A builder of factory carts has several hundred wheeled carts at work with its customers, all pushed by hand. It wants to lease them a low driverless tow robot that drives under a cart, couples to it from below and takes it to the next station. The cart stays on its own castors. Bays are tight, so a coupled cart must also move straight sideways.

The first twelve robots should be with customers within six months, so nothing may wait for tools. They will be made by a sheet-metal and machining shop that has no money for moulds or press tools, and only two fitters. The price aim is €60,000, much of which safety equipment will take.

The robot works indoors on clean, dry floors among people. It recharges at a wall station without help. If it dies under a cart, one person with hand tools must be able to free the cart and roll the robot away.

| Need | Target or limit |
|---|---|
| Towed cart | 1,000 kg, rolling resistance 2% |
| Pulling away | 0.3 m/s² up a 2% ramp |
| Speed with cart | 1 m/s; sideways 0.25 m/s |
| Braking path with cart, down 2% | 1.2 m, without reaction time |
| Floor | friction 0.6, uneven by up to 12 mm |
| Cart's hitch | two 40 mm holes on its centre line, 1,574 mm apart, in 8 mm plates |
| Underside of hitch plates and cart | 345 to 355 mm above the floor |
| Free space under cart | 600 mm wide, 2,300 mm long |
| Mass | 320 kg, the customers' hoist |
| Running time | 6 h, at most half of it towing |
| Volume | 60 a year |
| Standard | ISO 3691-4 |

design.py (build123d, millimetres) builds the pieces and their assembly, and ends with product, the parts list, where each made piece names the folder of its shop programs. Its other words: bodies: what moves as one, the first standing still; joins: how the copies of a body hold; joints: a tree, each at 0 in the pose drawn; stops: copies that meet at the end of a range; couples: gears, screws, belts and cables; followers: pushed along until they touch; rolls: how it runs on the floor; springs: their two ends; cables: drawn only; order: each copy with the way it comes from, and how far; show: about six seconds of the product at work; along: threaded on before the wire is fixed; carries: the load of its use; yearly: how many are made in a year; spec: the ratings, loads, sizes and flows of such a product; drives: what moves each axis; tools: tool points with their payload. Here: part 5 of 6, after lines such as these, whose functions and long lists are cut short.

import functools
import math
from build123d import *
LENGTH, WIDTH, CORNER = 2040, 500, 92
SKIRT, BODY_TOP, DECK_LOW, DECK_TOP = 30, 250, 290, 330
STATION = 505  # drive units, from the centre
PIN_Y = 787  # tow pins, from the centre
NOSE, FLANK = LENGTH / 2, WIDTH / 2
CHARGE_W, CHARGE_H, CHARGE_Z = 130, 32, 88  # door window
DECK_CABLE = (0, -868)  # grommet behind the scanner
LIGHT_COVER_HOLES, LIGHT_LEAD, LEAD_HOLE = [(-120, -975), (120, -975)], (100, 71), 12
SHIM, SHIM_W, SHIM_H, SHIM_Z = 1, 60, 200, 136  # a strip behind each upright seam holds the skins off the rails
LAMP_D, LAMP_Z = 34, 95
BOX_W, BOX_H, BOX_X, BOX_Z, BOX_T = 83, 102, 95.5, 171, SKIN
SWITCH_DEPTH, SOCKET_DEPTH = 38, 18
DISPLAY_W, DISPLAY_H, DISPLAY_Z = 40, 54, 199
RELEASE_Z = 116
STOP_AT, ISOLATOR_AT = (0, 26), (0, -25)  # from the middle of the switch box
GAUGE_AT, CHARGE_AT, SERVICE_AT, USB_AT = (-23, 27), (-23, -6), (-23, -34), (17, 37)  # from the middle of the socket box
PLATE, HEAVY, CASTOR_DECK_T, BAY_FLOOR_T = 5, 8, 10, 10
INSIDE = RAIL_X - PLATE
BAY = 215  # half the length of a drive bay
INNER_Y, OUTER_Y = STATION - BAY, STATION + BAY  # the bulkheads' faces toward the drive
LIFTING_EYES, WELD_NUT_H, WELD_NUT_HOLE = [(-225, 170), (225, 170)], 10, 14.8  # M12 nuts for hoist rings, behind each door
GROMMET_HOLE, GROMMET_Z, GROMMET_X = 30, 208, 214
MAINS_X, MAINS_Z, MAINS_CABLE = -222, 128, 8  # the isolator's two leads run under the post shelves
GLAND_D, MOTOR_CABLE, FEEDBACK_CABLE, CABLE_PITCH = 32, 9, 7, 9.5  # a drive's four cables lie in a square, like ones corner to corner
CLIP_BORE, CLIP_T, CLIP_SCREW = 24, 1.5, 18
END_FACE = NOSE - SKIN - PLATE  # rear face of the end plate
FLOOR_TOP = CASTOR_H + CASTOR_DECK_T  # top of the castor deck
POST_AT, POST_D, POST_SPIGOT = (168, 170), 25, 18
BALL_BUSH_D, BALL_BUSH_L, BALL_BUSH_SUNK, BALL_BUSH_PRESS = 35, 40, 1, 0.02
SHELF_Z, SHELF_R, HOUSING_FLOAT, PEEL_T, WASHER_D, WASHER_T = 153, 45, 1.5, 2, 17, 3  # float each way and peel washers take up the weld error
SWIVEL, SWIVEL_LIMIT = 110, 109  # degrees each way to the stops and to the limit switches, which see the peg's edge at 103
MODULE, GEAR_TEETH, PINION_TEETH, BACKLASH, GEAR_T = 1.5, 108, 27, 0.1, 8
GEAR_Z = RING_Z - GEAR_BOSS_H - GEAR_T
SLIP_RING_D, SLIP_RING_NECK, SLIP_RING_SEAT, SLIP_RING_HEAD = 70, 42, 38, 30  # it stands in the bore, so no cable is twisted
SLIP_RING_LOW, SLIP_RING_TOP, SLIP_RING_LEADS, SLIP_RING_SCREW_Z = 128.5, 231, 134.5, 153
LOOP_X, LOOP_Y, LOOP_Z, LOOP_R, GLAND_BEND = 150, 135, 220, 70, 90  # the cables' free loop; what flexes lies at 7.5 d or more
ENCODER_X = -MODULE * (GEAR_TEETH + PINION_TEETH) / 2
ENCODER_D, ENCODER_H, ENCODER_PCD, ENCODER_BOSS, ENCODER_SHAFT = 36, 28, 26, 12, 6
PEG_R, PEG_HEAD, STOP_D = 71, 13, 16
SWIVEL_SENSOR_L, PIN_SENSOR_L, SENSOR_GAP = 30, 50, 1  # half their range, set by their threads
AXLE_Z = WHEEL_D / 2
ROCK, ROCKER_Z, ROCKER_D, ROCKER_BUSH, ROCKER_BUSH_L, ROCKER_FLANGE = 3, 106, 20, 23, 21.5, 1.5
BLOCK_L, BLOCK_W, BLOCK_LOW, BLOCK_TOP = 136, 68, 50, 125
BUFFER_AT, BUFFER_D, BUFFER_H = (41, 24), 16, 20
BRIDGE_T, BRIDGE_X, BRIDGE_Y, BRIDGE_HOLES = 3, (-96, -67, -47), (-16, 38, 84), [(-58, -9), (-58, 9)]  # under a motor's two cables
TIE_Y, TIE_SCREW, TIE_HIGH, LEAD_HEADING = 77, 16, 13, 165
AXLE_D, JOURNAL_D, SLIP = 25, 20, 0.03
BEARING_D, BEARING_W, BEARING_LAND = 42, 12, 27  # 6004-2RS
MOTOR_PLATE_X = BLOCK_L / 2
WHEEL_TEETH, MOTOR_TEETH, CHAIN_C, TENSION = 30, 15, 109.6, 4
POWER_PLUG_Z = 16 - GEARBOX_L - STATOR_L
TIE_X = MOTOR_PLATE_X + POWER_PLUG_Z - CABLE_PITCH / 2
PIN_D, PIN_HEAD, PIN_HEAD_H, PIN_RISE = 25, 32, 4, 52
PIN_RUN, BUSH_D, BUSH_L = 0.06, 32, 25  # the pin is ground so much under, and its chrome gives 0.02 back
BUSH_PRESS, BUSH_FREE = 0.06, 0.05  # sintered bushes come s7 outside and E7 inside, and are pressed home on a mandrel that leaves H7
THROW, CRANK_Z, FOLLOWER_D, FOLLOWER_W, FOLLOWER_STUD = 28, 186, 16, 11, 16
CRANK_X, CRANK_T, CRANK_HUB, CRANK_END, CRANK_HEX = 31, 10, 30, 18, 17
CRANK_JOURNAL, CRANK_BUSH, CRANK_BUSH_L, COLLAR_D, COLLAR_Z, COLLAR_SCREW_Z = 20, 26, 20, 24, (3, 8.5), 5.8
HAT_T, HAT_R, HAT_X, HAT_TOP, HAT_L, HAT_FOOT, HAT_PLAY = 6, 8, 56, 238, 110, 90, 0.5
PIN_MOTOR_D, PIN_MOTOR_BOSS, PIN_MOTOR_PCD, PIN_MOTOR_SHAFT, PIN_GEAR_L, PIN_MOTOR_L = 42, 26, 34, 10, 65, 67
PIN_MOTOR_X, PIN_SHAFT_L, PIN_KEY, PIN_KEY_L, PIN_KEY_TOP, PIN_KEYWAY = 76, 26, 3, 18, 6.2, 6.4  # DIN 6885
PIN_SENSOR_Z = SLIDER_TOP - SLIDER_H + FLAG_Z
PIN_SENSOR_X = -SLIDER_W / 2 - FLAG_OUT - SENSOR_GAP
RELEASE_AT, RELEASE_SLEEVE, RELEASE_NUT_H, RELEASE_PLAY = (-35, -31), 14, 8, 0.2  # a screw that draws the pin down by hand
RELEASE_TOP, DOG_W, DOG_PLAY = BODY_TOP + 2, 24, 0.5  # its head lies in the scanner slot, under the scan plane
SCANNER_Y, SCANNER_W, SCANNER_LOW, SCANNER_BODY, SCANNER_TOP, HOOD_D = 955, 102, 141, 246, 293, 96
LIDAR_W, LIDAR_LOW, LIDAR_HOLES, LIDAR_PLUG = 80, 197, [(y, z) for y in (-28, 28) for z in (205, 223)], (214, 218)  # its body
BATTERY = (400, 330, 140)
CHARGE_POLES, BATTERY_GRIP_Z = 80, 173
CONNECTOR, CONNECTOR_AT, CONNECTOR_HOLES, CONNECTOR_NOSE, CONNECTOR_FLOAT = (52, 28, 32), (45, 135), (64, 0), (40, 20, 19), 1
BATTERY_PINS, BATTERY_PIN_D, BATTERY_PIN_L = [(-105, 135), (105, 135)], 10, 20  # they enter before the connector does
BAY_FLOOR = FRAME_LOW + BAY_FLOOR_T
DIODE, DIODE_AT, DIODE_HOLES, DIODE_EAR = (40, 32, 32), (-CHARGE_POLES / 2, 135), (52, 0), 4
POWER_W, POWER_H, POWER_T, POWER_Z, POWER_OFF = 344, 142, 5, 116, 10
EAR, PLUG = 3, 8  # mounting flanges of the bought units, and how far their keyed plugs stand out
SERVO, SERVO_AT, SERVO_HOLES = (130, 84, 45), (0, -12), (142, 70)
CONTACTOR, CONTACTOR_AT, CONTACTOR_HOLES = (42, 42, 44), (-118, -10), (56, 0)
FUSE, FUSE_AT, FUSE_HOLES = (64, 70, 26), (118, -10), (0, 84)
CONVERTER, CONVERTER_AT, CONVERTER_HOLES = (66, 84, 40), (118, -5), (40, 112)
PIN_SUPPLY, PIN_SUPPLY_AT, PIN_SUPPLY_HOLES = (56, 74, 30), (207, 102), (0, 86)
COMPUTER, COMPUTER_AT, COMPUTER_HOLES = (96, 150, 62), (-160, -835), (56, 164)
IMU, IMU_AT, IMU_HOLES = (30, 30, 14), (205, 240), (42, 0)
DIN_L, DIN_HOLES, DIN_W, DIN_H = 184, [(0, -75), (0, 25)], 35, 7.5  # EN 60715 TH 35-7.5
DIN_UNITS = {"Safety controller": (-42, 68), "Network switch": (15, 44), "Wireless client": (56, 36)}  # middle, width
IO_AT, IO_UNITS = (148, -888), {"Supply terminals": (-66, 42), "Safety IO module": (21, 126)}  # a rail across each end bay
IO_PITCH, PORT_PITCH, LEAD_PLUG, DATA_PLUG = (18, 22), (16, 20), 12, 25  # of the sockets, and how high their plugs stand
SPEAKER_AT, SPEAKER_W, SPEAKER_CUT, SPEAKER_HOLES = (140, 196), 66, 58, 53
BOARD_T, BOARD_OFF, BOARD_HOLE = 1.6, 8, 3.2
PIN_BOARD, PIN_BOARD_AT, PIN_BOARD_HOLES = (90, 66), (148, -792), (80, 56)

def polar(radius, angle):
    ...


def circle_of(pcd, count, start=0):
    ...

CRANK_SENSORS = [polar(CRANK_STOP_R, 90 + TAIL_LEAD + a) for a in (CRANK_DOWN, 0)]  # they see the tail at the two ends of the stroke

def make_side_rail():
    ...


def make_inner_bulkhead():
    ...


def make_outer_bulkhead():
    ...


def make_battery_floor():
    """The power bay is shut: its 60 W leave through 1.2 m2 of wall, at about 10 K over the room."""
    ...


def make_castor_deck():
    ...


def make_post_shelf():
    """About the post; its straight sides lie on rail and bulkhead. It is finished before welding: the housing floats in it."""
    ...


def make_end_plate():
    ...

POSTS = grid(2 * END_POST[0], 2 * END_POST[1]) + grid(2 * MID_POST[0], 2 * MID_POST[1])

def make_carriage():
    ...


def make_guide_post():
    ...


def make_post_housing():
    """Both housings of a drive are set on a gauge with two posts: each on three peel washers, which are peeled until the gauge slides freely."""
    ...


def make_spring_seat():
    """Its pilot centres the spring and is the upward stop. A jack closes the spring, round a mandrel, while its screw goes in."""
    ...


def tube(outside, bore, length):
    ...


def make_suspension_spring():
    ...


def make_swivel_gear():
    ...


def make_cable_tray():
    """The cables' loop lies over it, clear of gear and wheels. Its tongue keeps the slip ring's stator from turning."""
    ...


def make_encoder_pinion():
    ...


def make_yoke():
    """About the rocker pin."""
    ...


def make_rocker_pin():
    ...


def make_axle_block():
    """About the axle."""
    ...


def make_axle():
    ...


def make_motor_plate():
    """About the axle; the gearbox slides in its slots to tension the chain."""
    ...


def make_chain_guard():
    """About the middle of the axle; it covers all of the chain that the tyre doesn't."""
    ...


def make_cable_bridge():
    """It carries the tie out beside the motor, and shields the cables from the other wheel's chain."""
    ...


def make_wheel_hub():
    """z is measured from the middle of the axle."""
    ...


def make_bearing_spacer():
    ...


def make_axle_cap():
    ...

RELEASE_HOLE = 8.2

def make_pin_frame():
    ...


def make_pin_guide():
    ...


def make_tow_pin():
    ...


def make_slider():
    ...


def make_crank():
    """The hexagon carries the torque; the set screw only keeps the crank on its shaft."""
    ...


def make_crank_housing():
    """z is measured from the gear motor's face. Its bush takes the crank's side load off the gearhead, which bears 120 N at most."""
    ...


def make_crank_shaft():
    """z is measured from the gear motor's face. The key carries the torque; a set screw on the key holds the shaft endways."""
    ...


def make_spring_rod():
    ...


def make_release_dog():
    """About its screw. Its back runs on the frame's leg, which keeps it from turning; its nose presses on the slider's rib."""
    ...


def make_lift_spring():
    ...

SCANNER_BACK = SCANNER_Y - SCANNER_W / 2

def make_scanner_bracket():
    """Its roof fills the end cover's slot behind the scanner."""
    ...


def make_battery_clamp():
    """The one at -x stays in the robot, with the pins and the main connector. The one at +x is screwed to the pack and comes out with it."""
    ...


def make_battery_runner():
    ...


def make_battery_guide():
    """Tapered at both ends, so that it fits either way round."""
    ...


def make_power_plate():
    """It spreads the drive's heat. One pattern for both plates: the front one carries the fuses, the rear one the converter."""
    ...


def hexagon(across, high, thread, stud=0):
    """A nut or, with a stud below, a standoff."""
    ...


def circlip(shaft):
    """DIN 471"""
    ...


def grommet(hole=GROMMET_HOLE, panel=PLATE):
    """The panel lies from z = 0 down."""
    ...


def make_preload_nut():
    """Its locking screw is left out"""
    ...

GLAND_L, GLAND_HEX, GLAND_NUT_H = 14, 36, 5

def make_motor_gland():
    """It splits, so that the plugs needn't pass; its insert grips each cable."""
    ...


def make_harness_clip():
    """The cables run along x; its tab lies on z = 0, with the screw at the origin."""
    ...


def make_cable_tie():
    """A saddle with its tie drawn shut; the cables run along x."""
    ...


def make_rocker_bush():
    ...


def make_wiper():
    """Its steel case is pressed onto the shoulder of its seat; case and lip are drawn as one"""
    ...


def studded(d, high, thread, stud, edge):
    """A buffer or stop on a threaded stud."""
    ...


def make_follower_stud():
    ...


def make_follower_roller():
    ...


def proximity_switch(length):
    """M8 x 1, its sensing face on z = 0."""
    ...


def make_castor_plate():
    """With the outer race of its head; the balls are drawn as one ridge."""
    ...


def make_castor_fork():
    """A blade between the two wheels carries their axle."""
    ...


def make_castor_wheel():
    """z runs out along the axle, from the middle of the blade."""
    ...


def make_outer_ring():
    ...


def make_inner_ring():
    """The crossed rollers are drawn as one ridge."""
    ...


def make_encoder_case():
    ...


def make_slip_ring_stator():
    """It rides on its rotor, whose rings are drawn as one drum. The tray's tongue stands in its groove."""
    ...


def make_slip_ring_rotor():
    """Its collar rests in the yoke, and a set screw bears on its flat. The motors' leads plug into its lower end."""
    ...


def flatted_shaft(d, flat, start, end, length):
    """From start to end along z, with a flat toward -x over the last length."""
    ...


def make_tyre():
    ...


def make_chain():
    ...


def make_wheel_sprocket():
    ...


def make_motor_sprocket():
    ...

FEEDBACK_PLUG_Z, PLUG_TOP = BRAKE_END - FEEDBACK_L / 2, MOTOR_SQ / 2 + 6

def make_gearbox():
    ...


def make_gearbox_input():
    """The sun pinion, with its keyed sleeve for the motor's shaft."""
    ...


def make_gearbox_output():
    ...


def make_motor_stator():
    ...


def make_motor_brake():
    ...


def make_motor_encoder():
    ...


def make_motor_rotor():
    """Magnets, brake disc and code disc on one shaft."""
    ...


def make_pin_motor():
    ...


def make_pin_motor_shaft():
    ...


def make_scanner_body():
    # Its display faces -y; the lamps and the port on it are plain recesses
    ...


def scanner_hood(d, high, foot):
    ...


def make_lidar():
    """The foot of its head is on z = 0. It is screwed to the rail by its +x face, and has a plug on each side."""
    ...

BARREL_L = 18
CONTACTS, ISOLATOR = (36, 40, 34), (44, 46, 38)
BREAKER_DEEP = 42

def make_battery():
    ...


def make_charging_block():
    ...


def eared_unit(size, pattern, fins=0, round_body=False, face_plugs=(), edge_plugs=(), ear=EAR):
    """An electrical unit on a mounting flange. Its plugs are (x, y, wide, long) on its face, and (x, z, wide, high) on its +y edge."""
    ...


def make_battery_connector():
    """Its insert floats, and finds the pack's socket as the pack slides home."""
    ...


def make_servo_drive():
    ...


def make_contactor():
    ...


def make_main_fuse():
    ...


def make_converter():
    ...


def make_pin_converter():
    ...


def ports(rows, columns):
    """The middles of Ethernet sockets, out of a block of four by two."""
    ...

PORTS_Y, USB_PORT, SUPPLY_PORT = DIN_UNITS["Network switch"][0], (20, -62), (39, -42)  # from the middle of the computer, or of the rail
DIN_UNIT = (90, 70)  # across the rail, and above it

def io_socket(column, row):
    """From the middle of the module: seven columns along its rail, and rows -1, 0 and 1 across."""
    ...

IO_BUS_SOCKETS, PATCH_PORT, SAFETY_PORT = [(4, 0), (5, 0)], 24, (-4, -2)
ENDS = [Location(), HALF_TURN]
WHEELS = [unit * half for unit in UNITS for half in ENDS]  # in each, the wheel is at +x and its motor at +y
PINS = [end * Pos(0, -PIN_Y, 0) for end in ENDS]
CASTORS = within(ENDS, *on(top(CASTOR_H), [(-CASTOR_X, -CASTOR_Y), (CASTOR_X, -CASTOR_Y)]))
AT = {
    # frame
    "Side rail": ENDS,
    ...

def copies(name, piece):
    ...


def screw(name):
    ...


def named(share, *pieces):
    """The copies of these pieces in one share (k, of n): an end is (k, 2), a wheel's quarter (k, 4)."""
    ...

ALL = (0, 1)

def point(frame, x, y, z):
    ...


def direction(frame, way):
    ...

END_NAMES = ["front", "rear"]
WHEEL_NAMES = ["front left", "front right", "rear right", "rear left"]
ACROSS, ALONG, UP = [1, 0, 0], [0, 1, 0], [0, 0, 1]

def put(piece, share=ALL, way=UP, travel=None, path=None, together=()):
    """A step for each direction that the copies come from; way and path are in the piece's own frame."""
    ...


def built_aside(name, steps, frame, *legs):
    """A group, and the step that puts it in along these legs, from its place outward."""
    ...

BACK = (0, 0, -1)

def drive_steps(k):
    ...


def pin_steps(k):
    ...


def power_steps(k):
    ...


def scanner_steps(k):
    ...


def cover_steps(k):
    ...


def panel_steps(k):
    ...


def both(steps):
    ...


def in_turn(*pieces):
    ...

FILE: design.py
def sidestepping(piece, middles, clear, aside, travel):
    """Each copy comes along its axis, then across toward the middle that it belongs to, and the last bit along its axis again."""
    steps = []
    for n, (copy, place) in enumerate(zip(named(ALL, piece), AT[piece])):
        outward = math.copysign(aside, place.position.X - middles[n * len(middles) // len(AT[piece])].position.X)
        steps.append({"put": [copy], "path": [direction(place, (0, 0, clear)), [outward, 0, 0], direction(place, (0, 0, travel))]})
    return steps


THROUGH_DOOR = [(0, 0, 20), (0, -100, 0), (100, 0, 0)]
ORDER = [
    # the frame is welded; then its holes are drilled from jigs, and it is coated
    {"put": ["Side rail-1"]}, *[{"put": named(ALL, piece), "from": [-1, 0, 0], "travel": 100}
                                for piece in ("Battery floor", "Inner bulkhead", "Castor deck", "Outer bulkhead")],
    {"put": ["Side rail-2"], "from": [-1, 0, 0], "travel": 100}, *put("Post shelf", way=BACK, travel=140),
    *put("End plate"), *put("Lifting nut", path=[(0, 0, 70), (0, 120, 0)]),
    *in_turn("Bulkhead grommet", "Motor gland"), *put("Gland nut", path=[(0, 0, 80), (0, -120, 0)]),
    *put("Harness clip"), *put("Clip screw", path=[(0, 0, 120), (0, 220, 0)]), *put("Deck post"),
    *[{"put": [copy], "path": [[0, 0, -25], [-math.copysign(60, x), -math.copysign(60, y), 0], [0, 0, 130]]}
      for copy, (x, y) in zip(named(ALL, "Deck post screw"), POSTS)],
    # running gear
    *[{"put": named((k, 4), "Castor plate", "Castor fork", "Castor wheel"), "from": BACK, "travel": 110} for k in range(4)],

    *sidestepping("Castor screw", CASTORS, 14, 3, 90),
    *[step for k in range(4) for step in built_aside(f"{WHEEL_NAMES[k]} housing", [*put("Post housing", (k, 4)), *put("Post bush", (k, 4), travel=50),
                                                                                   *put("Preload nut", (k, 4), BACK, 70), *put("Peel washer", (k, 4))],
                                                     WHEELS[k], (0, 0, -150))],
    *in_turn("Housing washer", "Housing screw"),
    *both(drive_steps), *put("Suspension spring", way=BACK, travel=120), *put("Spring seat", way=BACK), *put("Seat screw"),
    # pins and electrics; what stands under a rail's flange is lowered beside it and pushed in
    *in_turn("Speaker", "Speaker screw", "Earth strap", "Strap screw", "Board standoff", "Pin board"),
    *put("Light board", path=[(0, 0, -20), (0, -90, 0)]), *put("Board screw"),
    *[step for k in (0, 1) for step in built_aside(f"{END_NAMES[k]} light cover", [*put("Light cover", (k, 2)), *put("Lead grommet", (k, 2))], ENDS[k],
                                                   (0, 0, -80))], *put("Light cover screw"), *both(pin_steps),
    *sidestepping("Pin frame washer", PINS, 10, 5, 150), *put("Pin frame screw", travel=160),
    *put("Computer", path=[(0, 0, 20), (16, 0, 0), (0, 0, 150)]), *put("DIN rail", (0, 3)),
    *[step for k in (1, 2) for step in put("DIN rail", (k, 3), path=[(0, 0, 5), (0, -50, 0), (0, 0, 150)])], *put("DIN rail screw"),
    *[step for unit in DIN_UNITS for step in put(unit, path=[(0, 0, 20), (14, 0, 0), (0, 0, 130)])],
    *put("Safety IO module", path=[(0, 0, 10), (0, -42, 0), (0, 0, 140)]), *put("Supply terminals"),
    *both(scanner_steps), *put("Bracket screw"), *put("Side lidar", path=[(-60, 0, 0), (0, 0, 60)]), *put("Lidar screw"),
    *[step for piece in ("Pin converter", "Pin converter screw") for step in put(piece, path=[(0, 0, 60), (50, 0, 0), (0, 200, 0)])],
    *put("Plate standoff", path=[(0, 0, 120), (0, 220, 0)]),
    *both(power_steps), *put("Power plate screw", path=[(0, 0, 120), (0, 220, 0)]),
    *put("Inertial sensor", path=THROUGH_DOOR), *put("Control screw", (2, 3), path=THROUGH_DOOR), *put("Control screw", (0, 3)),
    *put("Control screw", (1, 3)), *in_turn("Battery runner", "Runner screw", "Battery guide", "Battery guide screw"),
    *built_aside("battery stop", [*put("Battery clamp", (1, 2)), *put("Battery pin")], ENDS[1], (0, 0, 4), (80, 0, 0)),
    *put("Battery", way=ACROSS, travel=480), *put("Battery clamp", (0, 2), path=[(0, 0, 4), (80, 0, 0)]), *put("Battery screw"),
    *put("Clamp screw", path=[(0, 0, 25), (60, 0, 0)]), *put("Charging block", travel=60), *put("Charging diode", travel=60),
    *put("Battery connector", travel=70), *in_turn("Charging block screw", "Diode screw", "Connector screw"),
    # skins
    *both(cover_steps), *[{"put": [copy], "from": [0, -math.copysign(1, place.position.Y), 0], "travel": SHIM_W}
                          for copy, place in zip(named(ALL, "Seam strip"), AT["Seam strip"])],
    *in_turn("Cover screw", "Corner lamp"), *put("Corner lamp ring", path=[(0, 0, 18), (0, 100, 0)]), *both(panel_steps), *put("Panel screw"),
    *put("Side skin", way=ACROSS, travel=60), *put("Handed skin", way=ACROSS, travel=60), *put("Skin screw"), *put("Door", way=ACROSS, travel=60),
    *in_turn("Door screw", "Wing fastener"),
    *built_aside("battery lid", in_turn("Battery lid", "Clinch nut", "Antenna", "Antenna ring"), ENDS[0], (0, 0, 110)),
    *put("Drive lid", path=[(0, 0, 6), (0, 56, 0), (520, 0, 0)]), *put("Lid screw"),
    # deck
    *built_aside("deck frame", [*put("Deck ledge"), *put("Deck rim", (0, 2), (0, -1, 0), 100), *put("Deck rim", (1, 2), (0, -1, 0), 100)], ENDS[0],
                 (0, 0, 100)), *put("Ledge screw"),
    *put("Pin lid", travel=150), *put("Pin lid screw", travel=90), *put("Bay gasket", travel=90), *put("Bay cover", travel=90),
    *put("Bay cover screw", travel=90),
    *put("Deck end plate", travel=70), *put("Deck middle plate"), *put("Pin hatch", travel=70), *in_turn("Drive hatch", "Blank plate"),
    *built_aside("buttons", in_turn("Button plate", "Start button", "Pause button", "Reset button", "Button ring"), ENDS[0], (0, 0, 40)),
    *built_aside("status lamps", in_turn("Lamp plate", "Status lamp", "Status lamp ring"), ENDS[0], (0, 0, 40)), *put("Deck screw"),
]


# ================================================================ Cables
# 48 V: battery (50 Ah, 100 A peak) - drawer connector - 60 A fuse - isolators - plus and minus bars - a contactor for each end - two-axis
#       servo drive (2 x 12 A, 25 A peak), in 10 mm2. The front isolator breaks the plus, the rear one the minus: either cuts the pack off.
#       Each axis feeds its motor (9 A, 18 A peak) by a cable of 4 x 1.5 mm2, and its encoder and 24 V brake (0.3 A) by another, both through
#       the slip ring. Behind the contactor, the drive's bus tap feeds that end's pin converter (120 W, limited to 5 A at 24 V), which feeds
#       only the pin board and its motor (3 A), in 2 x 1 mm2. The board reads the two crank switches itself, and gives up after 3 s.
# Charging: each block (50 A) has two cores of 10 mm2 to its clamp's connector, with a diode in the plus, so that its bare plates are never
#       fed from the robot. Each socket (20 A) has two cores of 4 mm2 through its breaker to the bars, fused at 25 A.
# 24 V: plus bar - 10 A fuse - 300 W converter (12.5 A, of which 7.5 A at most are drawn) - the buffered supply terminals of each end, in
#       2 x 1.5 mm2. One fuse there feeds the computer (1.5 A) or the three units on the rear rail (0.7 A), the other the safety IO module (3 A).
#       The module feeds its drive's logic and brakes (1 A), and feeds and reads two scanners, swivel encoder, pin switch, buttons, gauge,
#       lamps, light board, speaker, contactor coil and the pin board's commands (0.3 A each at most).
# Data: Ethernet joins computer, switch, wireless client, drives, service sockets and all four scanners, whose ranges the computer maps with,
#       and reads the safety controller. The front USB socket leads to the computer, the rear one to the safety controller.
#       Battery and inertial sensor are on the drives' CANopen ports, the swivel switches on their inputs.
# Safety: a bus of its own (FSoE, 4 ms) runs from the safety controller through rear IO module, rear drive and front drive to the front IO
#       module; computer and switch have no part in it. It brings each wheel's safe speed and torque, each swivel's angle and both pin switches.
#       From these the controller picks the scanners' field sets: by speed, by heading, and for docking or coupled, with the cart's legs cut
#       out. The side scanners watch the flanks and what the deck posts hide from the end ones. It supervises the limits for each heading.
# Stop: stop buttons and scanners give two channels to their IO module, and a two-channel line between the modules passes a stop on at once.
#       A stop drops the pin boards' relays, and the drives brake on a supervised ramp (SS1). Then one safe output of each module drops its
#       contactor, another the drive's safe torque off, and the brakes close. The reset button restarts.
#       If pack, isolator or converter cuts out, the buffers keep logic and brakes alive for 1.8 s, and the drives brake on the same ramp into
#       their choppers. The release knob, left turned, opens the brakes and bars the drives.
# Red and black are single cores; all other cables have two cores or more, with their return.
# Plugs are drawn as plain blocks, and on small units not at all

def cable(frame, d, finish, *route):
    """Runs from corner to corner. A name in the route is the body that carries the corners after it, a number their radius: 3.2 d at least."""
    body, radius, corners = "chassis", 0, []
    for item in route:
        if isinstance(item, str):
            body = item
        elif isinstance(item, int):
            radius = item
        else:
            corners.append((body, Vector(point(frame, *item)), max(radius, 3.2 * d)))
    ways = [(b[1] - a[1]).normalized() for a, b in zip(corners, corners[1:])]
    through = [(*corners[0][:2], ways[0])]
    for (body, corner, radius), before, after in zip(corners[1:-1], ways, ways[1:]):
        lead = radius * math.tan(math.radians(before.get_angle(after)) / 2)
        through += [(body, corner - before * lead, before), (body, corner + after * lead, after)]
    through.append((*corners[-1][:2], ways[-1]))
    inner = [q for p, q in zip(through, through[1:-1]) if min((q[1] - p[1]).dot(p[2]), (through[-1][1] - q[1]).length) > 1]
    through = [through[0], *inner, through[-1]]
    return {"d": d, "finish": finish, "through": [[body, [round(v, 1) for v in at], [round(v, 3) for v in way]] for body, at, way in through]}


POWER, PLUS, MINUS, SIGNAL, DATA, SAFETY = (f"{colour} rubber" for colour in ("orange", "red", "black", "grey", "green", "yellow"))
DIN_TOP, BOARD_PLUG = FLOOR_TOP + DIN_H + DIN_UNIT[1], FLOOR_TOP + BOARD_OFF + BOARD_T + 12
CONTROL_TOP, DIN_STEP_TOP = (FLOOR_TOP + EAR + COMPUTER[2], DIN_TOP), DIN_TOP - 15
PLATE_FACE = PLATE + POWER_OFF + POWER_T + EAR - INNER_Y
SERVO_FACE, CONTACTOR_FACE, FUSE_FACE, CONVERTER_FACE = (PLATE_FACE + unit[2] + PLUG for unit in (SERVO, CONTACTOR, FUSE, CONVERTER))
SERVO_TOP, CONVERTER_TOP = POWER_Z + SERVO_AT[1] + SERVO[1] / 2 + PLUG, POWER_Z + CONVERTER_AT[1] + CONVERTER[1] / 2 + PLUG
FUSE_TOP, CONTACTOR_Z = POWER_Z + FUSE_AT[1] + FUSE[1] / 2, POWER_Z + CONTACTOR_AT[1]
PIN_SUPPLY_FACE = PLATE + EAR + PIN_SUPPLY[2] + PLUG - INNER_Y
CONTACTS_BACK = SWITCH_DEPTH + BOX_T + CONTACTS[2] - NOSE
ISOLATOR_SIDE, ISOLATOR_Y, ISOLATOR_Z = -BOX_X - ISOLATOR[0] / 2, SWITCH_DEPTH + BOX_T + 23 - NOSE, BOX_Z + ISOLATOR_AT[1]
FUSE_SIDE, FUSE_Y = -FUSE_AT[0] - FUSE[0] / 2, PLATE_FACE + FUSE[2] / 2
CONNECTOR_SIDE, CONNECTOR_TOP = -CONNECTOR_AT[0] - CONNECTOR[0] / 2, CONNECTOR_AT[1] + CONNECTOR[1] / 2
SOCKET_BACK, BREAKER_BACK = SOCKET_DEPTH + BARREL_L - NOSE, SOCKET_DEPTH + BOX_T + BREAKER_DEEP - NOSE
BUNDLE = [(0, 0), *circle_of(CLIP_BORE - 8, 7)]  # places in a bundle: out from its middle, and up
ACROSS_BAY = IO_AT[1]  # cables cross an end bay here, one above the other


def in_bundle(s, n, y, x=GROMMET_X):
    """Place n in the bundle on side s."""
    return s * (x + BUNDLE[n][0]), y, GROMMET_Z + BUNDLE[n][1]


def along_bay(s, n):
    """From the battery bay through grommet, clip and grommet into the end bay."""
    clip = INSIDE - CLIP_T - CLIP_BORE / 2
    lane = [(BAY + 20, GROMMET_X), (BAY - 30, GROMMET_X), (20, clip), (-20, clip), (30 - BAY, GROMMET_X), (-BAY - 25, GROMMET_X)]
    return [in_bundle(s, n, y - STATION, x) for y, x in lane]


def past_pin(n):
    """Along the +x rail, where the bundle swings out so that the pin unit can be lifted."""
    return *along_bay(1, n), *[in_bundle(1, n, y - PIN_Y, INSIDE - 15) for y in (20, -22)]


def to_isolator(s):
    """The upper (1) or lower (-1) lead, from the battery bay along the -x rail."""
    clip, z, terminal = CLIP_T + CLIP_BORE / 2 - INSIDE, MAINS_Z + s * (MAINS_CABLE + 1) / 2, ISOLATOR_Z + 8 * s
    lane = [(BAY - 30, MAINS_X), (20, clip), (-20, clip), (30 - BAY, MAINS_X), (-BAY - 60, MAINS_X)]
    return *[(x, y - STATION, z) for y, x in lane], (MAINS_X, ISOLATOR_Y, terminal), (ISOLATOR_SIDE, ISOLATOR_Y, terminal)


def to_rear(*route):
    return [(-x, -y, z) for x, y, z in route]


def to_io(column, row, z, unit="Safety IO module", plug=LEAD_PLUG):
    """From the height z down into a plug on the rail across the bay."""
    across, along = io_socket(column, row)
    x, y = IO_AT[0] + IO_UNITS[unit][0] + along, IO_AT[1] - across
    return (x, y, z), (x, y, DIN_TOP + plug)


def to_terminals(row, z):
    return to_io(3, row, z, "Supply terminals")


def to_control(k, at, z, plug=DATA_PLUG):
    """Down into a plug of the computer, in front, or of the rail that stands at the same place in the rear bay."""
    x, y = COMPUTER_AT[0] + at[0], COMPUTER_AT[1] + at[1]
    return (x, y, z), (x, y, CONTROL_TOP[k] + plug)


def to_port(k, row, column, z):
    (x, y), = ports([row], [column])
    return to_control(k, (x, PORTS_Y + y), z)


def from_socket(at, y, up=0):
    return (BOX_X + at[0], SOCKET_BACK, BOX_Z + at[1] + up), (BOX_X + at[0], y, BOX_Z + at[1] + up)


def to_breaker(x, z):
    return (x, BREAKER_BACK + 16, z), (x, BREAKER_BACK, z)


def from_lamp(s, z):
    """Out of the back of a corner lamp, and up through the castor deck's notch."""
    back, turn = ((s * (FLANK - CORNER + x), CORNER - NOSE + y) for x, y in (polar(CORNER - BARREL_L - run, -45) for run in (0, 12)))
    return (*back, LAMP_Z), (*turn, LAMP_Z), (*turn, z)


def from_lidar(s, y):
    return (s * LIDAR_PLUG[0], -LIDAR_W / 2 - DATA_PLUG, LIDAR_PLUG[1]), (s * LIDAR_PLUG[0], y, LIDAR_PLUG[1])


def drive_runs(k):
    """No cable is twisted. Those above the slip ring follow the suspension in a loop over the tray, those below it the rocker in one wide bend."""
    carriage, yoke, carrier = (f"{END_NAMES[k]} {body}" for body in ("carriage", "yoke", "carrier"))
    plug, low, back, runs = AXLE_Z + PLUG_TOP, BLOCK_TOP + BRIDGE_T + TIE_HIGH, -STATION - LOOP_Y, {}
    kinds = {"motor": (MOTOR_CABLE, POWER, 1, POWER_PLUG_Z, 72), "encoder and brake": (FEEDBACK_CABLE, DATA, -1, FEEDBACK_PLUG_Z, 81)}
    for name, (d, finish, tier, socket, bend) in kinds.items():
        beside, lane, end = Vector(polar(tier * CABLE_PITCH / 2, LEAD_HEADING - 90)), TIE_X + tier * CABLE_PITCH / 2, MOTOR_PLATE_X + socket
        head = beside + polar(math.sqrt(SLIP_RING_HEAD ** 2 - CABLE_PITCH ** 2) / 2, LEAD_HEADING)
        corner = head.Y + (lane - head.X) * math.tan(math.radians(LEAD_HEADING))
        aside = [(lane, CHAIN_C - 9)] if end != lane else []
        for n, s in enumerate((1, -1), 1):  # the wheel at s * x has its motor at s * y
            x, up = s * CABLE_PITCH / 2, tier * s * CABLE_PITCH / 2
            start, z = -237 + 7 * tier * s, LOOP_Z + up
            runs[f"{name} {n} to the slip ring"] = (
                d, finish, (x, start, SERVO_TOP), (x, start, GROMMET_Z + up), (x, -311 + 0.6 * x, GROMMET_Z + up), carriage, GLAND_BEND,
                (x, -381 + 0.6 * x, GROMMET_Z + up), LOOP_R, (LOOP_X + x, -420 + 0.6 * x, z), (LOOP_X + x, back - x, z), (-x, back - x, z),
                (-x, -STATION - math.sqrt((SLIP_RING_D / 2) ** 2 - x ** 2), z))
            runs[f"{name} {n}"] = (
                d, finish, yoke, (s * head.X, s * head.Y - STATION, SLIP_RING_LEADS), carrier, bend, (s * lane, s * corner - STATION, low), 0,
                *[(s * a, s * b - STATION, low) for a, b in (*aside, (end, CHAIN_C))], (s * end, s * CHAIN_C - STATION, plug))
    x, y = polar(PEG_R, SWIVEL_LIMIT)
    switch_top = GEAR_Z + GEAR_T + 8 + SENSOR_GAP + SWIVEL_SENSOR_L
    starts = {0: [(x, y - STATION, switch_top), (x, y - STATION, 223), (-140, y - STATION, 223)],
              2: [(x, -y - STATION, switch_top), (x, -y - STATION, 223), (-180, -y - STATION, 223), (-190, -STATION, 212)]}
    for n, start in starts.items():
        turn = in_bundle(-1, 5 + n, 4 * n - 258)
        inlet = (6 * n - 58, turn[1])
        runs[f"swivel switch {n // 2 + 1}"] = (3.5, SIGNAL, carriage, *start, "chassis", (turn[0] + 6, -390, turn[2] - 3 * n), in_bundle(-1, 5 + n, -330),
                                               turn, (*inlet, turn[2]), (*inlet, SERVO_TOP))
    runs["swivel encoder"] = (4, SAFETY, carriage, (ENCODER_X - ENCODER_D / 2, -STATION, 208), 30, (-150, -STATION, 208), "chassis", (-208, -585, 200), 0,
                              *along_bay(-1, 6)[-2:], (-212, -853, 216), (110, -853, 217), *to_io(1, 1, 217))
    return runs


def end_runs(k):
    pole, terminal, block = CHARGE_POLES / 2, BATTERY[0] / 2 + 31, CHARGE_Z + CHARGE_H / 2 - 1
    supply, motor_end = (COMPUTER_AT[0] + SUPPLY_PORT[0], COMPUTER_AT[1] + SUPPLY_PORT[1]), PIN_MOTOR_X + PIN_GEAR_L + PIN_MOTOR_L
    board_x, board_y = PIN_BOARD_AT
    return {
        # battery bay
        "contactor to drive": (7, PLUS, (126, CONTACTOR_FACE, CONTACTOR_Z), (126, -180, CONTACTOR_Z), (50, -190, 124), (50, SERVO_FACE, 124)),
        "drive to pin converter": (6, POWER, (50, SERVO_FACE, 80), (50, -192, 80), (207, -192, 80), (207, PIN_SUPPLY_FACE, 80)),
        "charging block to diode": (7, PLUS, (terminal, -pole, block), (terminal, -pole, DIODE_AT[1] - DIODE[1] / 2)),
        "diode to connector": (7, PLUS, (terminal, DIODE_AT[0] + DIODE[0] / 2, DIODE_AT[1]), (terminal, CONNECTOR_AT[0] - CONNECTOR[0] / 2, DIODE_AT[1])),
        "charging block minus": (7, MINUS, (terminal, pole, block), (terminal, pole, CONNECTOR_AT[1] - CONNECTOR[1] / 2)),
        # along the +x rail
        "side scanner": (5, SAFETY, *from_lidar(1, -100), in_bundle(1, 0, -160), *past_pin(0), (219, -838, 216), *to_io(5, 1, 216)),
        "drive 24 V and safe torque off": (5, SAFETY, (40, -244, SERVO_TOP), (40, -244, 226), (219, -236, 226), *past_pin(2), *to_io(6, 1, 216)),
        "contactor coil": (4, SIGNAL, (118, -250, CONTACTOR_Z + CONTACTOR[0] / 2), (118, -250, 220), (212, -250, 220), *past_pin(3),
                           (187, -846, 222), *to_io(4, 1, 212)),
        "safety bus": (5, SAFETY, (56, -256, SERVO_TOP), (56, -256, 204), in_bundle(1, 5, -253), *past_pin(5), (213, -826, 204), (200, -858, 228),
                       *to_io(*IO_BUS_SOCKETS[1], 228, plug=DATA_PLUG)),
        "pin board supply": (6, POWER, (207, PIN_SUPPLY_FACE, 124), (207, -222, 124), in_bundle(1, 6, -222), *past_pin(6), (225, -830, 200),
                             (225, -830, 150), (board_x + 20, board_y - 24, 150), (board_x + 20, board_y - 24, BOARD_PLUG)),
        # along the -x rail
        "side scanner ranges": (5, DATA, *from_lidar(-1, -100), *along_bay(-1, 2), (-219, -785, 227), *to_port(k, 1, 0, 227)),
        "drive bus": (5, DATA, (-35, -236, SERVO_TOP), (-35, -236, 212), in_bundle(-1, 4, -236), *along_bay(-1, 4), (-190, -772, 227),
                      *to_port(k, 1, 2, 227)),
        # pin unit
        "pin motor": (5, POWER, (motor_end - 10, -PIN_Y, CRANK_Z - PIN_MOTOR_D / 2), (motor_end - 10, -PIN_Y, 145), (board_x - 20, board_y - 22, 145),
                      (board_x - 20, board_y - 22, BOARD_PLUG)),
        "pin commands": (4, SAFETY, (board_x, board_y + 24, BOARD_PLUG - 4), (board_x, board_y + 24, 155), (151, -836, 155), (151, -836, 210),
                         *to_io(2, 1, 210)),
        **{f"crank switch {name}": (3.5, SIGNAL, (CRANK_X + CRANK_T + SENSOR_GAP + SWIVEL_SENSOR_L, y - PIN_Y, CRANK_Z + z), (90, y - PIN_Y, CRANK_Z + z),
                                    (90, y - PIN_Y, 145), (board_x - 36, board_y + plug, 145), (board_x - 36, board_y + plug, BOARD_PLUG - 4))
           for name, (y, z), plug in zip(("down", "up"), CRANK_SENSORS, (10, -10))},
        "pin switch": (3.5, SIGNAL, (PIN_SENSOR_X - PIN_SENSOR_L, -PIN_Y, PIN_SENSOR_Z), (-86, -PIN_Y, PIN_SENSOR_Z), (-86, -847, 211), (95, -847, 211),
                       *to_io(0, 1, 211)),
        "speaker": (3, SIGNAL, (SPEAKER_AT[0], -752, SPEAKER_AT[1] + 22.5), (SPEAKER_AT[0], -752, 232), (220, -752, 232), (220, -815, 232),
                    *to_io(3, 1, 232)),
        # across the end bay
        "24 V to the IO module": (5, POWER, *to_terminals(-1, 212)[::-1], *to_io(0, -1, 212)),
        "24 V to the controls": (5, POWER, *to_terminals(0, 212)[::-1], (-70, ACROSS_BAY, 212), (*supply, 212),
                                 (*supply, (CONTROL_TOP[0] + LEAD_PLUG, DIN_STEP_TOP)[k])),
        "stop button": (4, SAFETY, (-BOX_X, CONTACTS_BACK, 210), (-BOX_X, -925, 210), (-BOX_X, ACROSS_BAY, 218), *to_io(0, 0, 218)),
        "scanner": (6, SAFETY, (5, -SCANNER_BACK, DISPLAY_Z), (5, -878, DISPLAY_Z), (50, -878, 224), (80, ACROSS_BAY, 224), *to_io(1, 0, 224)),
        "scanner ranges": (5, DATA, (-5, -SCANNER_BACK, DISPLAY_Z), (-5, -878, DISPLAY_Z), (-60, -866, 226), *to_port(k, 0, 3, 226)),
        "USB socket": (4, DATA, *from_socket(USB_AT, -940), (74, -930, 231), (74, -893, 231), *to_control(k, USB_PORT, 231)),
        "service socket": (5, DATA, *from_socket(SERVICE_AT, -964), (30, -938, 121), (-152, -938, 121), (-152, -938, 231), *to_port(k, 0, 2, 231)),
        # end panel and lamps
        "socket plus": (4.5, PLUS, *from_socket(CHARGE_AT, BREAKER_BACK + 16, 3), *to_breaker(103, 152)),
        "socket minus": (4.5, MINUS, *from_socket(CHARGE_AT, BREAKER_BACK + 16, -3), (90, BREAKER_BACK + 16, 142), *to_breaker(122, 142)),
        "gauge": (4, SIGNAL, *from_socket(GAUGE_AT, -948), (151, -948, 200), (151, -930, 210), *to_io(2, -1, 210)),
        "far corner lamp": (3.5, SIGNAL, *from_lamp(-1, 119), (-150, -952, 111), (169, -952, 111), (169, -952, 209), *to_io(3, -1, 209)),
        "brake release": (3.5, SIGNAL, (0, BARREL_L - NOSE, RELEASE_Z), (0, -975, RELEASE_Z), (187, -958, 111), (187, -958, 209), *to_io(4, -1, 209)),
        "light board": (3.5, SIGNAL, (LIGHT_LEAD[0], BOARD_OFF + BOARD_T + 6 - END_FACE, LIGHT_LEAD[1]), (LIGHT_LEAD[0], -973, LIGHT_LEAD[1]),
                        (160, -976, LIGHT_LEAD[1]), (192, -984, LIGHT_LEAD[1]), (192, -984, 209), *to_io(5, -1, 209)),
        "near corner lamp": (3.5, SIGNAL, *from_lamp(1, 209), *to_io(6, -1, 209)),
    }


def deck_runs(name, places, barrel, column, z):
    """One lead for a plate's row of buttons or lamps: it is looped from each to the next, and goes down the grommet behind the scanner."""
    row = sorted((tuple(place.position)[:2] for place in places), key=lambda at: abs(at[0]))
    (x, y), s, high = row[0], math.copysign(1, row[0][0]), DECK_TOP - 20
    drop = DECK_CABLE[1] + 4 * s
    links = {f"{name} link {n}": (4, SIGNAL, (a[0] + s * barrel / 2, y, high), (b[0] - s * barrel / 2, y, high))
             for n, (a, b) in enumerate(zip(row, row[1:]), 1)}
    return links | {name: (5, SIGNAL, (x, y + barrel / 2, high), (x, drop, high), (0, drop, high), (0, drop, z), *to_io(column, 0, z))}


def jumper(start, end):
    """24 V goes on from unit to unit along the rear rail."""
    x, start, end = COMPUTER_AT[0] + SUPPLY_PORT[0], COMPUTER_AT[1] + start, COMPUTER_AT[1] + end
    return 4, POWER, *to_rear((x, start, DIN_STEP_TOP), (x, start, DIN_STEP_TOP + 14), (x, end, DIN_STEP_TOP + 14), (x, end, DIN_STEP_TOP))


def patch(row, column, x, unit):
    """From the network switch to another unit on the rail."""
    return 4, DATA, *to_rear(*to_port(1, row, column, 222)[::-1], *to_control(1, (x, DIN_UNITS[unit][0]), 222))


def link(k):
    return in_bundle(-1, 3, -225), *along_bay(-1, 3), (-205, -778, 227), *to_port(k, 1, 1, 227)


def charge_core(n, z, breaker):
    """From the battery bay to a pole of the panel's breaker."""
    return *past_pin(n), (237, -850, z + 12), (237, BREAKER_BACK + 16, z), *to_breaker(breaker, z)


def behind_battery(z):
    return (-226, 175, z), (-MAINS_X, 175, z), (-MAINS_X, 255, z - 53)


CHARGE_CORES = {"minus": (MINUS, 1, 186, 122), "plus": (PLUS, 7, 178, 103)}  # colour, place in the bundle, height, pole of the breaker
IO_FEED = [in_bundle(1, 4, -225), *past_pin(4), (196, -822, 212), (160, -840, 225), *to_terminals(1, 225)]
STOP_LINE = [(-150, -110, 235), (-226, -185, 232), (-224, -235, 209), *along_bay(-1, 1), (-226, -800, 216), (-226, -915, 222), (-180, -912, 239),
             (-80, -893, 239), (80, -893, 239), *to_io(1, -1, 239)]
SINGLE_RUNS = {
    "battery plus": (MAINS_CABLE, PLUS, (-226, CONNECTOR_SIDE, 130), (-226, -140, 130), (-200, FUSE_Y, 100), (FUSE_SIDE, FUSE_Y, 100)),
    **{f"front isolator {name}": (MAINS_CABLE, PLUS, (FUSE_SIDE, FUSE_Y, to_isolator(s)[0][2]), (MAINS_X, FUSE_Y, to_isolator(s)[0][2]), *to_isolator(s))
       for name, s in (("in", -1), ("out", 1))},
    "battery minus": (MAINS_CABLE, MINUS, (-226, -CONNECTOR_AT[0], CONNECTOR_TOP), (-226, -CONNECTOR_AT[0], 176.5), *behind_battery(176.5),
                      *to_rear(*to_isolator(-1))),
    "rear isolator out": (MAINS_CABLE, MINUS, (-106, -248, FUSE_TOP), (-106, -248, 185.5), (-226, -200, 185.5), *behind_battery(185.5),
                          *to_rear(*to_isolator(1))),
    **{f"front charge {name}": (4.5, core, (-92, y, FUSE_TOP), (-92, y, z), (-88, -204, z), (226, -204, z), in_bundle(1, n, -255), *charge_core(n, z, pole))
       for (name, (core, n, z, pole)), y in zip(CHARGE_CORES.items(), (-260, -250))},
    **{f"rear charge {name}": (4.5, core, (x, FUSE_Y, FUSE_TOP), (x, FUSE_Y, z + 5), (-236, -208, z + 5), (-236, 185, z + 5),
                               *to_rear(in_bundle(1, n, -255), *charge_core(n, z, pole)))
       for (name, (core, n, z, pole)), x in zip(CHARGE_CORES.items(), (-130, -142))},
    "fuse to the front contactor": (7, PLUS, (-128, FUSE_FACE, 80), (-128, -180, 80), (110, -180, 100), (110, CONTACTOR_FACE, CONTACTOR_Z)),
    "front drive minus": (7, MINUS, (-106, FUSE_FACE, 126), (-106, -190, 126), (-50, -190, 124), (-50, SERVO_FACE, 124)),
    "fuse to the rear contactor": (7, PLUS, (-130, FUSE_FACE, 112), (-130, -205, 112), (-166, -205, 204), (-130, 190, 204), (-110, 190, CONTACTOR_Z),
                                   (-110, -CONTACTOR_FACE, CONTACTOR_Z)),
    "rear drive minus": (7, MINUS, (-110, FUSE_FACE, 104), (-110, -180, 104), (-70, -180, 204), (50, 190, 204), (50, 190, 124), (50, -SERVO_FACE, 124)),
    "fuse to converter": (7, POWER, (-122, FUSE_FACE, 92), (-122, -190, 92), (-150, -186, 213), (96, 190, 213), (96, 190, 120),
                          (96, -CONVERTER_FACE, 120)),
    "24 V to the front": (7, POWER, (135, 240, CONVERTER_TOP), (135, 240, 200), (140, -150, 212), *IO_FEED),
    "24 V to the rear": (7, POWER, (100, 240, CONVERTER_TOP), (100, 240, 200), (70, 200, 222), (-140, 170, 222), *to_rear(*IO_FEED)),
    "computer to switch": (5, DATA, *link(0)[::-1], (-150, -150, 228), (-50, 20, 228), (150, 150, 228), *to_rear(*link(1))),
    "safety bus between the drives": (5, SAFETY, (56, -234, SERVO_TOP), (56, -234, 241), (40, 0, 241), (-56, 234, 241), (-56, 234, SERVO_TOP)),
    "safety bus to the controller": (5, SAFETY, *to_rear(*to_io(*IO_BUS_SOCKETS[0], 239, plug=DATA_PLUG)[::-1], (-100, ACROSS_BAY, 239),
                                                         *to_control(1, (SAFETY_PORT[0], DIN_UNITS["Safety controller"][0] + SAFETY_PORT[1]), 239))),
    "stop line": (4, SAFETY, *STOP_LINE[::-1], (50, -25, 235), *to_rear(*STOP_LINE)),
    "switch to safety controller": patch(0, 0, -PATCH_PORT, "Safety controller"),
    "switch to wireless client": patch(1, 3, PATCH_PORT, "Wireless client"),
    "24 V to the switch": jumper(-24, 6),
    "24 V to the wireless client": jumper(24, 56),
    "battery bus": (4, DATA, (-226, CONNECTOR_SIDE, 142), (-226, -190, 142), (-180, -222, 168), (-30, -226, 168), (-30, -226, SERVO_TOP)),
    "inertial sensor": (4, DATA, (*IMU_AT, BAY_FLOOR + EAR + IMU[2]), (*IMU_AT, 80), (IMU_AT[0], 195, 80), (50, 195, 80), (50, -SERVO_FACE, 80)),
    "antenna": (3, SIGNAL, (0, 0, BODY_TOP - BARREL_L), (0, 0, 221), (100, 40, 221), (180, 150, 218),
                *to_rear(in_bundle(-1, 0, -200), *along_bay(-1, 0), *to_control(1, (-PATCH_PORT, DIN_UNITS["Wireless client"][0]), 206, LEAD_PLUG))),
    **deck_runs("deck buttons", [AT[name][0] for name in ("Start button", "Pause button", "Reset button")], 22, 2, 230),
    **deck_runs("status lamps", AT["Status lamp"], 16, 3, 236),
}
CABLES = [cable(end, *run) for k, end in enumerate(ENDS) for run in (drive_runs(k) | end_runs(k)).values()]
CABLES += [cable(Location(), *run) for run in SINGLE_RUNS.values()]

if __name__ == "__main__":
    assembly = Compound(children=[
        *copies("Side rail", make_side_rail()),  # Side rail
        *copies("Battery floor", make_battery_floor()),  # Battery floor
        *copies("Inner bulkhead", make_inner_bulkhead()),  # Inner bulkhead
        *copies("Outer bulkhead", make_outer_bulkhead()),  # Outer bulkhead
        *copies("Castor deck", make_castor_deck()),  # Castor deck
        *copies("Post shelf", make_post_shelf()),  # Post shelf
        *copies("End plate", make_end_plate()),  # End plate
        *copies("Lifting nut", hexagon(19, WELD_NUT_H, 12)),  # Lifting nut
        *copies("Bulkhead grommet", grommet()),  # Bulkhead grommet
        *copies("Motor gland", make_motor_gland()),  # Motor gland
        *copies("Gland nut", hexagon(GLAND_HEX, GLAND_NUT_H, GLAND_D)),  # Gland nut
        *copies("Harness clip", make_harness_clip()),  # Harness clip
        *copies("Clip screw", screw("Clip screw")),  # Clip screw
        *copies("Castor plate", make_castor_plate()),  # Castor plate
        *copies("Castor fork", make_castor_fork()),  # Castor fork
        *copies("Castor wheel", make_castor_wheel()),  # Castor wheel
        *copies("Castor screw", screw("Castor screw")),  # Castor screw
        *copies("Post housing", make_post_housing()),  # Post housing
        *copies("Post bush", tube(BALL_BUSH_D + BALL_BUSH_PRESS, POST_D, BALL_BUSH_L)),  # Post bush
        *copies("Peel washer", tube(WASHER_D, 6.4, PEEL_T)),  # Peel washer
        *copies("Preload nut", make_preload_nut()),  # Preload nut
        *copies("Housing washer", tube(WASHER_D, 6.4, WASHER_T)),  # Housing washer
        *copies("Housing screw", screw("Housing screw")),  # Housing screw
        *copies("Carriage", make_carriage()),  # Carriage
        *copies("Guide post", make_guide_post()),  # Guide post
        *copies("Post cap", make_axle_cap()),  # Post cap
        *copies("Post screw", screw("Post screw")),  # Post screw
        *copies("Suspension spring", make_suspension_spring()),  # Suspension spring
        *copies("Spring seat", make_spring_seat()),  # Spring seat
        *copies("Seat screw", screw("Seat screw")),  # Seat screw
        *copies("Jack screw", screw("Jack screw")),  # Jack screw
        *copies("Jack nut", hexagon(16, 5, 10)),  # Jack nut
        *copies("Swivel outer ring", make_outer_ring()),  # Swivel outer ring
        *copies("Swivel inner ring", make_inner_ring()),  # Swivel inner ring
        *copies("Ring screw", screw("Ring screw")),  # Ring screw
        *copies("Swivel gear", make_swivel_gear()),  # Swivel gear
        *copies("Slip ring stator", make_slip_ring_stator()),  # Slip ring stator
        *copies("Slip ring rotor", make_slip_ring_rotor()),  # Slip ring rotor
        *copies("Slip ring set screw", screw("Slip ring set screw")),  # Slip ring set screw
        *copies("Cable tray", make_cable_tray()),  # Cable tray
        *copies("Tray screw", screw("Tray screw")),  # Tray screw
        *copies("Swivel peg", screw("Swivel peg")),  # Swivel peg
        *copies("Swivel stop", studded(STOP_D, 14, 8, 10, 1)),  # Swivel stop
        *copies("Swivel switch", proximity_switch(SWIVEL_SENSOR_L)),  # Swivel switch
        *copies("Swivel switch nut", hexagon(13, 4, 8)),  # Swivel switch nut
        *copies("Swivel encoder", make_encoder_case()),  # Swivel encoder
        *copies("Encoder shaft", flatted_shaft(ENCODER_SHAFT, 0.5, 12, -30, 14)),  # Encoder shaft
        *copies("Encoder screw", screw("Encoder screw")),  # Encoder screw
        *copies("Encoder pinion", make_encoder_pinion()),  # Encoder pinion
        *copies("Pinion set screw", screw("Pinion set screw")),  # Pinion set screw
        *copies("Yoke", make_yoke()),  # Yoke
        *copies("Yoke screw", screw("Yoke screw")),  # Yoke screw
        *copies("Rocker pin", make_rocker_pin()),  # Rocker pin
        *copies("Rocker circlip", circlip(ROCKER_D)),  # Rocker circlip
        *copies("Rocker set screw", screw("Rocker set screw")),  # Rocker set screw

        *copies("Rocker bush", make_rocker_bush()),  # Rocker bush
        *copies("Rocker buffer", studded(BUFFER_D, BUFFER_H, 6, 8, 0.3)),  # Rocker buffer
        *copies("Cable bridge", make_cable_bridge()),  # Cable bridge
        *copies("Bridge screw", screw("Bridge screw")),  # Bridge screw
        *copies("Cable tie", make_cable_tie()),  # Cable tie
        *copies("Tie screw", screw("Tie screw")),  # Tie screw
        *copies("Axle block", make_axle_block()),  # Axle block
        *copies("Axle", make_axle()),  # Axle
        *copies("Axle set screw", screw("Axle set screw")),  # Axle set screw
        *copies("Axle circlip", circlip(AXLE_D)),  # Axle circlip
        *copies("Motor plate", make_motor_plate()),  # Motor plate
        *copies("Motor plate screw", screw("Motor plate screw")),  # Motor plate screw
        *copies("Gearbox", make_gearbox()),  # Gearbox
        *copies("Gearbox input", make_gearbox_input()),  # Gearbox input
        *copies("Motor screw", screw("Motor screw")),  # Motor screw
        *copies("Motor stator", make_motor_stator()),  # Motor stator
        *copies("Motor brake", make_motor_brake()),  # Motor brake
        *copies("Motor encoder", make_motor_encoder()),  # Motor encoder
        *copies("Motor rotor", make_motor_rotor()),  # Motor rotor
        *copies("Gearbox output", make_gearbox_output()),  # Gearbox output
        *copies("Gearbox washer", tube(10, 5.3, 1)),  # Gearbox washer
        *copies("Gearbox screw", screw("Gearbox screw")),  # Gearbox screw
        *copies("Motor sprocket", make_motor_sprocket()),  # Motor sprocket
        *copies("Sprocket set screw", screw("Sprocket set screw")),  # Sprocket set screw
        *copies("Chain", make_chain()),  # Chain
        *copies("Chain guard", make_chain_guard()),  # Chain guard
        *copies("Guard screw", screw("Guard screw")),  # Guard screw
        *copies("Wheel hub", make_wheel_hub()),  # Wheel hub
        *copies("Tyre", make_tyre()),  # Tyre
        *copies("Wheel sprocket", make_wheel_sprocket()),  # Wheel sprocket
        *copies("Sprocket screw", screw("Sprocket screw")),  # Sprocket screw
        *copies("Bearing inner ring", tube(BEARING_LAND, JOURNAL_D, BEARING_W)),  # Bearing inner ring
        *copies("Bearing outer ring", tube(BEARING_D, BEARING_LAND + 0.6, BEARING_W)),  # Bearing outer ring
        *copies("Bearing spacer", make_bearing_spacer()),  # Bearing spacer
        *copies("Axle cap", make_axle_cap()),  # Axle cap
        *copies("Axle screw", screw("Axle screw")),  # Axle screw
        *copies("Pin frame", make_pin_frame()),  # Pin frame
        *copies("Pin frame washer", tube(16, 8.4, 1.6)),  # Pin frame washer
        *copies("Pin frame screw", screw("Pin frame screw")),  # Pin frame screw
        *copies("Pin guide", make_pin_guide()),  # Pin guide
        *copies("Guide screw", screw("Guide screw")),  # Guide screw
        *copies("Pin bush", tube(BUSH_D + BUSH_PRESS, PIN_D + BUSH_FREE, BUSH_L)),  # Pin bush
        *copies("Pin wiper", make_wiper()),  # Pin wiper
        *copies("Tow pin", make_tow_pin()),  # Tow pin
        *copies("Slider", make_slider()),  # Slider
        *copies("Slider screw", screw("Slider screw")),  # Slider screw
        *copies("Spring rod", make_spring_rod()),  # Spring rod
        *copies("Lift spring", make_lift_spring()),  # Lift spring
        *copies("Rod screw", screw("Rod screw")),  # Rod screw
        *copies("Pin motor", make_pin_motor()),  # Pin motor
        *copies("Pin motor shaft", make_pin_motor_shaft()),  # Pin motor shaft
        *copies("Pin motor screw", screw("Pin motor screw")),  # Pin motor screw
        *copies("Crank housing", make_crank_housing()),  # Crank housing
        *copies("Crank housing screw", screw("Crank housing screw")),  # Crank housing screw
        *copies("Crank bush", tube(CRANK_BUSH + BUSH_PRESS, CRANK_JOURNAL + BUSH_FREE, CRANK_BUSH_L)),  # Crank bush
        *copies("Crank shaft", make_crank_shaft()),  # Crank shaft
        *copies("Shaft set screw", screw("Shaft set screw")),  # Shaft set screw
        *copies("Crank", make_crank()),  # Crank
        *copies("Crank set screw", screw("Crank set screw")),  # Crank set screw
        *copies("Follower stud", make_follower_stud()),  # Follower stud
        *copies("Follower roller", make_follower_roller()),  # Follower roller
        *copies("Follower nut", hexagon(10, 5.2, 6)),  # Follower nut
        *copies("Crank stop", studded(STOP_D, 14, 8, 10, 1)),  # Crank stop
        *copies("Crank switch", proximity_switch(SWIVEL_SENSOR_L)),  # Crank switch
        *copies("Pin switch", proximity_switch(PIN_SENSOR_L)),  # Pin switch
        *copies("Pin switch nut", hexagon(13, 4, 8)),  # Pin switch nut
        *copies("Release screw", screw("Release screw")),  # Release screw
        *copies("Release sleeve", tube(RELEASE_SLEEVE, RELEASE_HOLE, RELEASE_TOP - HAT_TOP)),  # Release sleeve
        *copies("Release nut", hexagon(13, RELEASE_NUT_H, 8)),  # Release nut
        *copies("Release dog", make_release_dog()),  # Release dog
        *copies("Lid standoff", hexagon(8, POWER_OFF, 5, stud=8)),  # Lid standoff
        *copies("Scanner body", make_scanner_body()),  # Scanner body
        *copies("Scanner hood", scanner_hood(HOOD_D, SCANNER_TOP - SCANNER_BODY, 11)),  # Scanner hood
        *copies("Scanner bracket", make_scanner_bracket()),  # Scanner bracket
        *copies("Bracket grommet", grommet()),  # Bracket grommet
        *copies("Scanner screw", screw("Scanner screw")),  # Scanner screw
        *copies("Bracket screw", screw("Bracket screw")),  # Bracket screw
        *copies("Side lidar", make_lidar()),  # Side lidar
        *copies("Lidar screw", screw("Lidar screw")),  # Lidar screw
        *copies("Battery runner", make_battery_runner()),  # Battery runner
        *copies("Runner screw", screw("Runner screw")),  # Runner screw
        *copies("Battery guide", make_battery_guide()),  # Battery guide
        *copies("Battery guide screw", screw("Battery guide screw")),  # Battery guide screw
        *copies("Battery", make_battery()),  # Battery
        *copies("Battery clamp", make_battery_clamp()),  # Battery clamp
        *copies("Clamp screw", screw("Clamp screw")),  # Clamp screw
        *copies("Battery screw", screw("Battery screw")),  # Battery screw
        *copies("Battery pin", studded(BATTERY_PIN_D, BATTERY_PIN_L, 6, PLATE, 2.5)),  # Battery pin
        *copies("Battery connector", make_battery_connector()),  # Battery connector
        *copies("Connector screw", screw("Connector screw")),  # Connector screw
        *copies("Charging block", make_charging_block()),  # Charging block
        *copies("Charging block screw", screw("Charging block screw")),  # Charging block screw
        *copies("Charging diode", eared_unit(DIODE, DIODE_HOLES, ear=DIODE_EAR)),  # Charging diode
        *copies("Diode screw", screw("Diode screw")),  # Diode screw
        *copies("Pin converter", make_pin_converter()),  # Pin converter
        *copies("Pin converter screw", screw("Pin converter screw")),  # Pin converter screw
        *copies("Power plate", make_power_plate()),  # Power plate
        *copies("Plate standoff", hexagon(8, POWER_OFF, 5, stud=8)),  # Plate standoff
        *copies("Power plate screw", screw("Power plate screw")),  # Power plate screw
        *copies("Servo drive", make_servo_drive()),  # Servo drive
        *copies("Contactor", make_contactor()),  # Contactor
        *copies("Main fuse", make_main_fuse()),  # Main fuse
        *copies("Converter", make_converter()),  # Converter
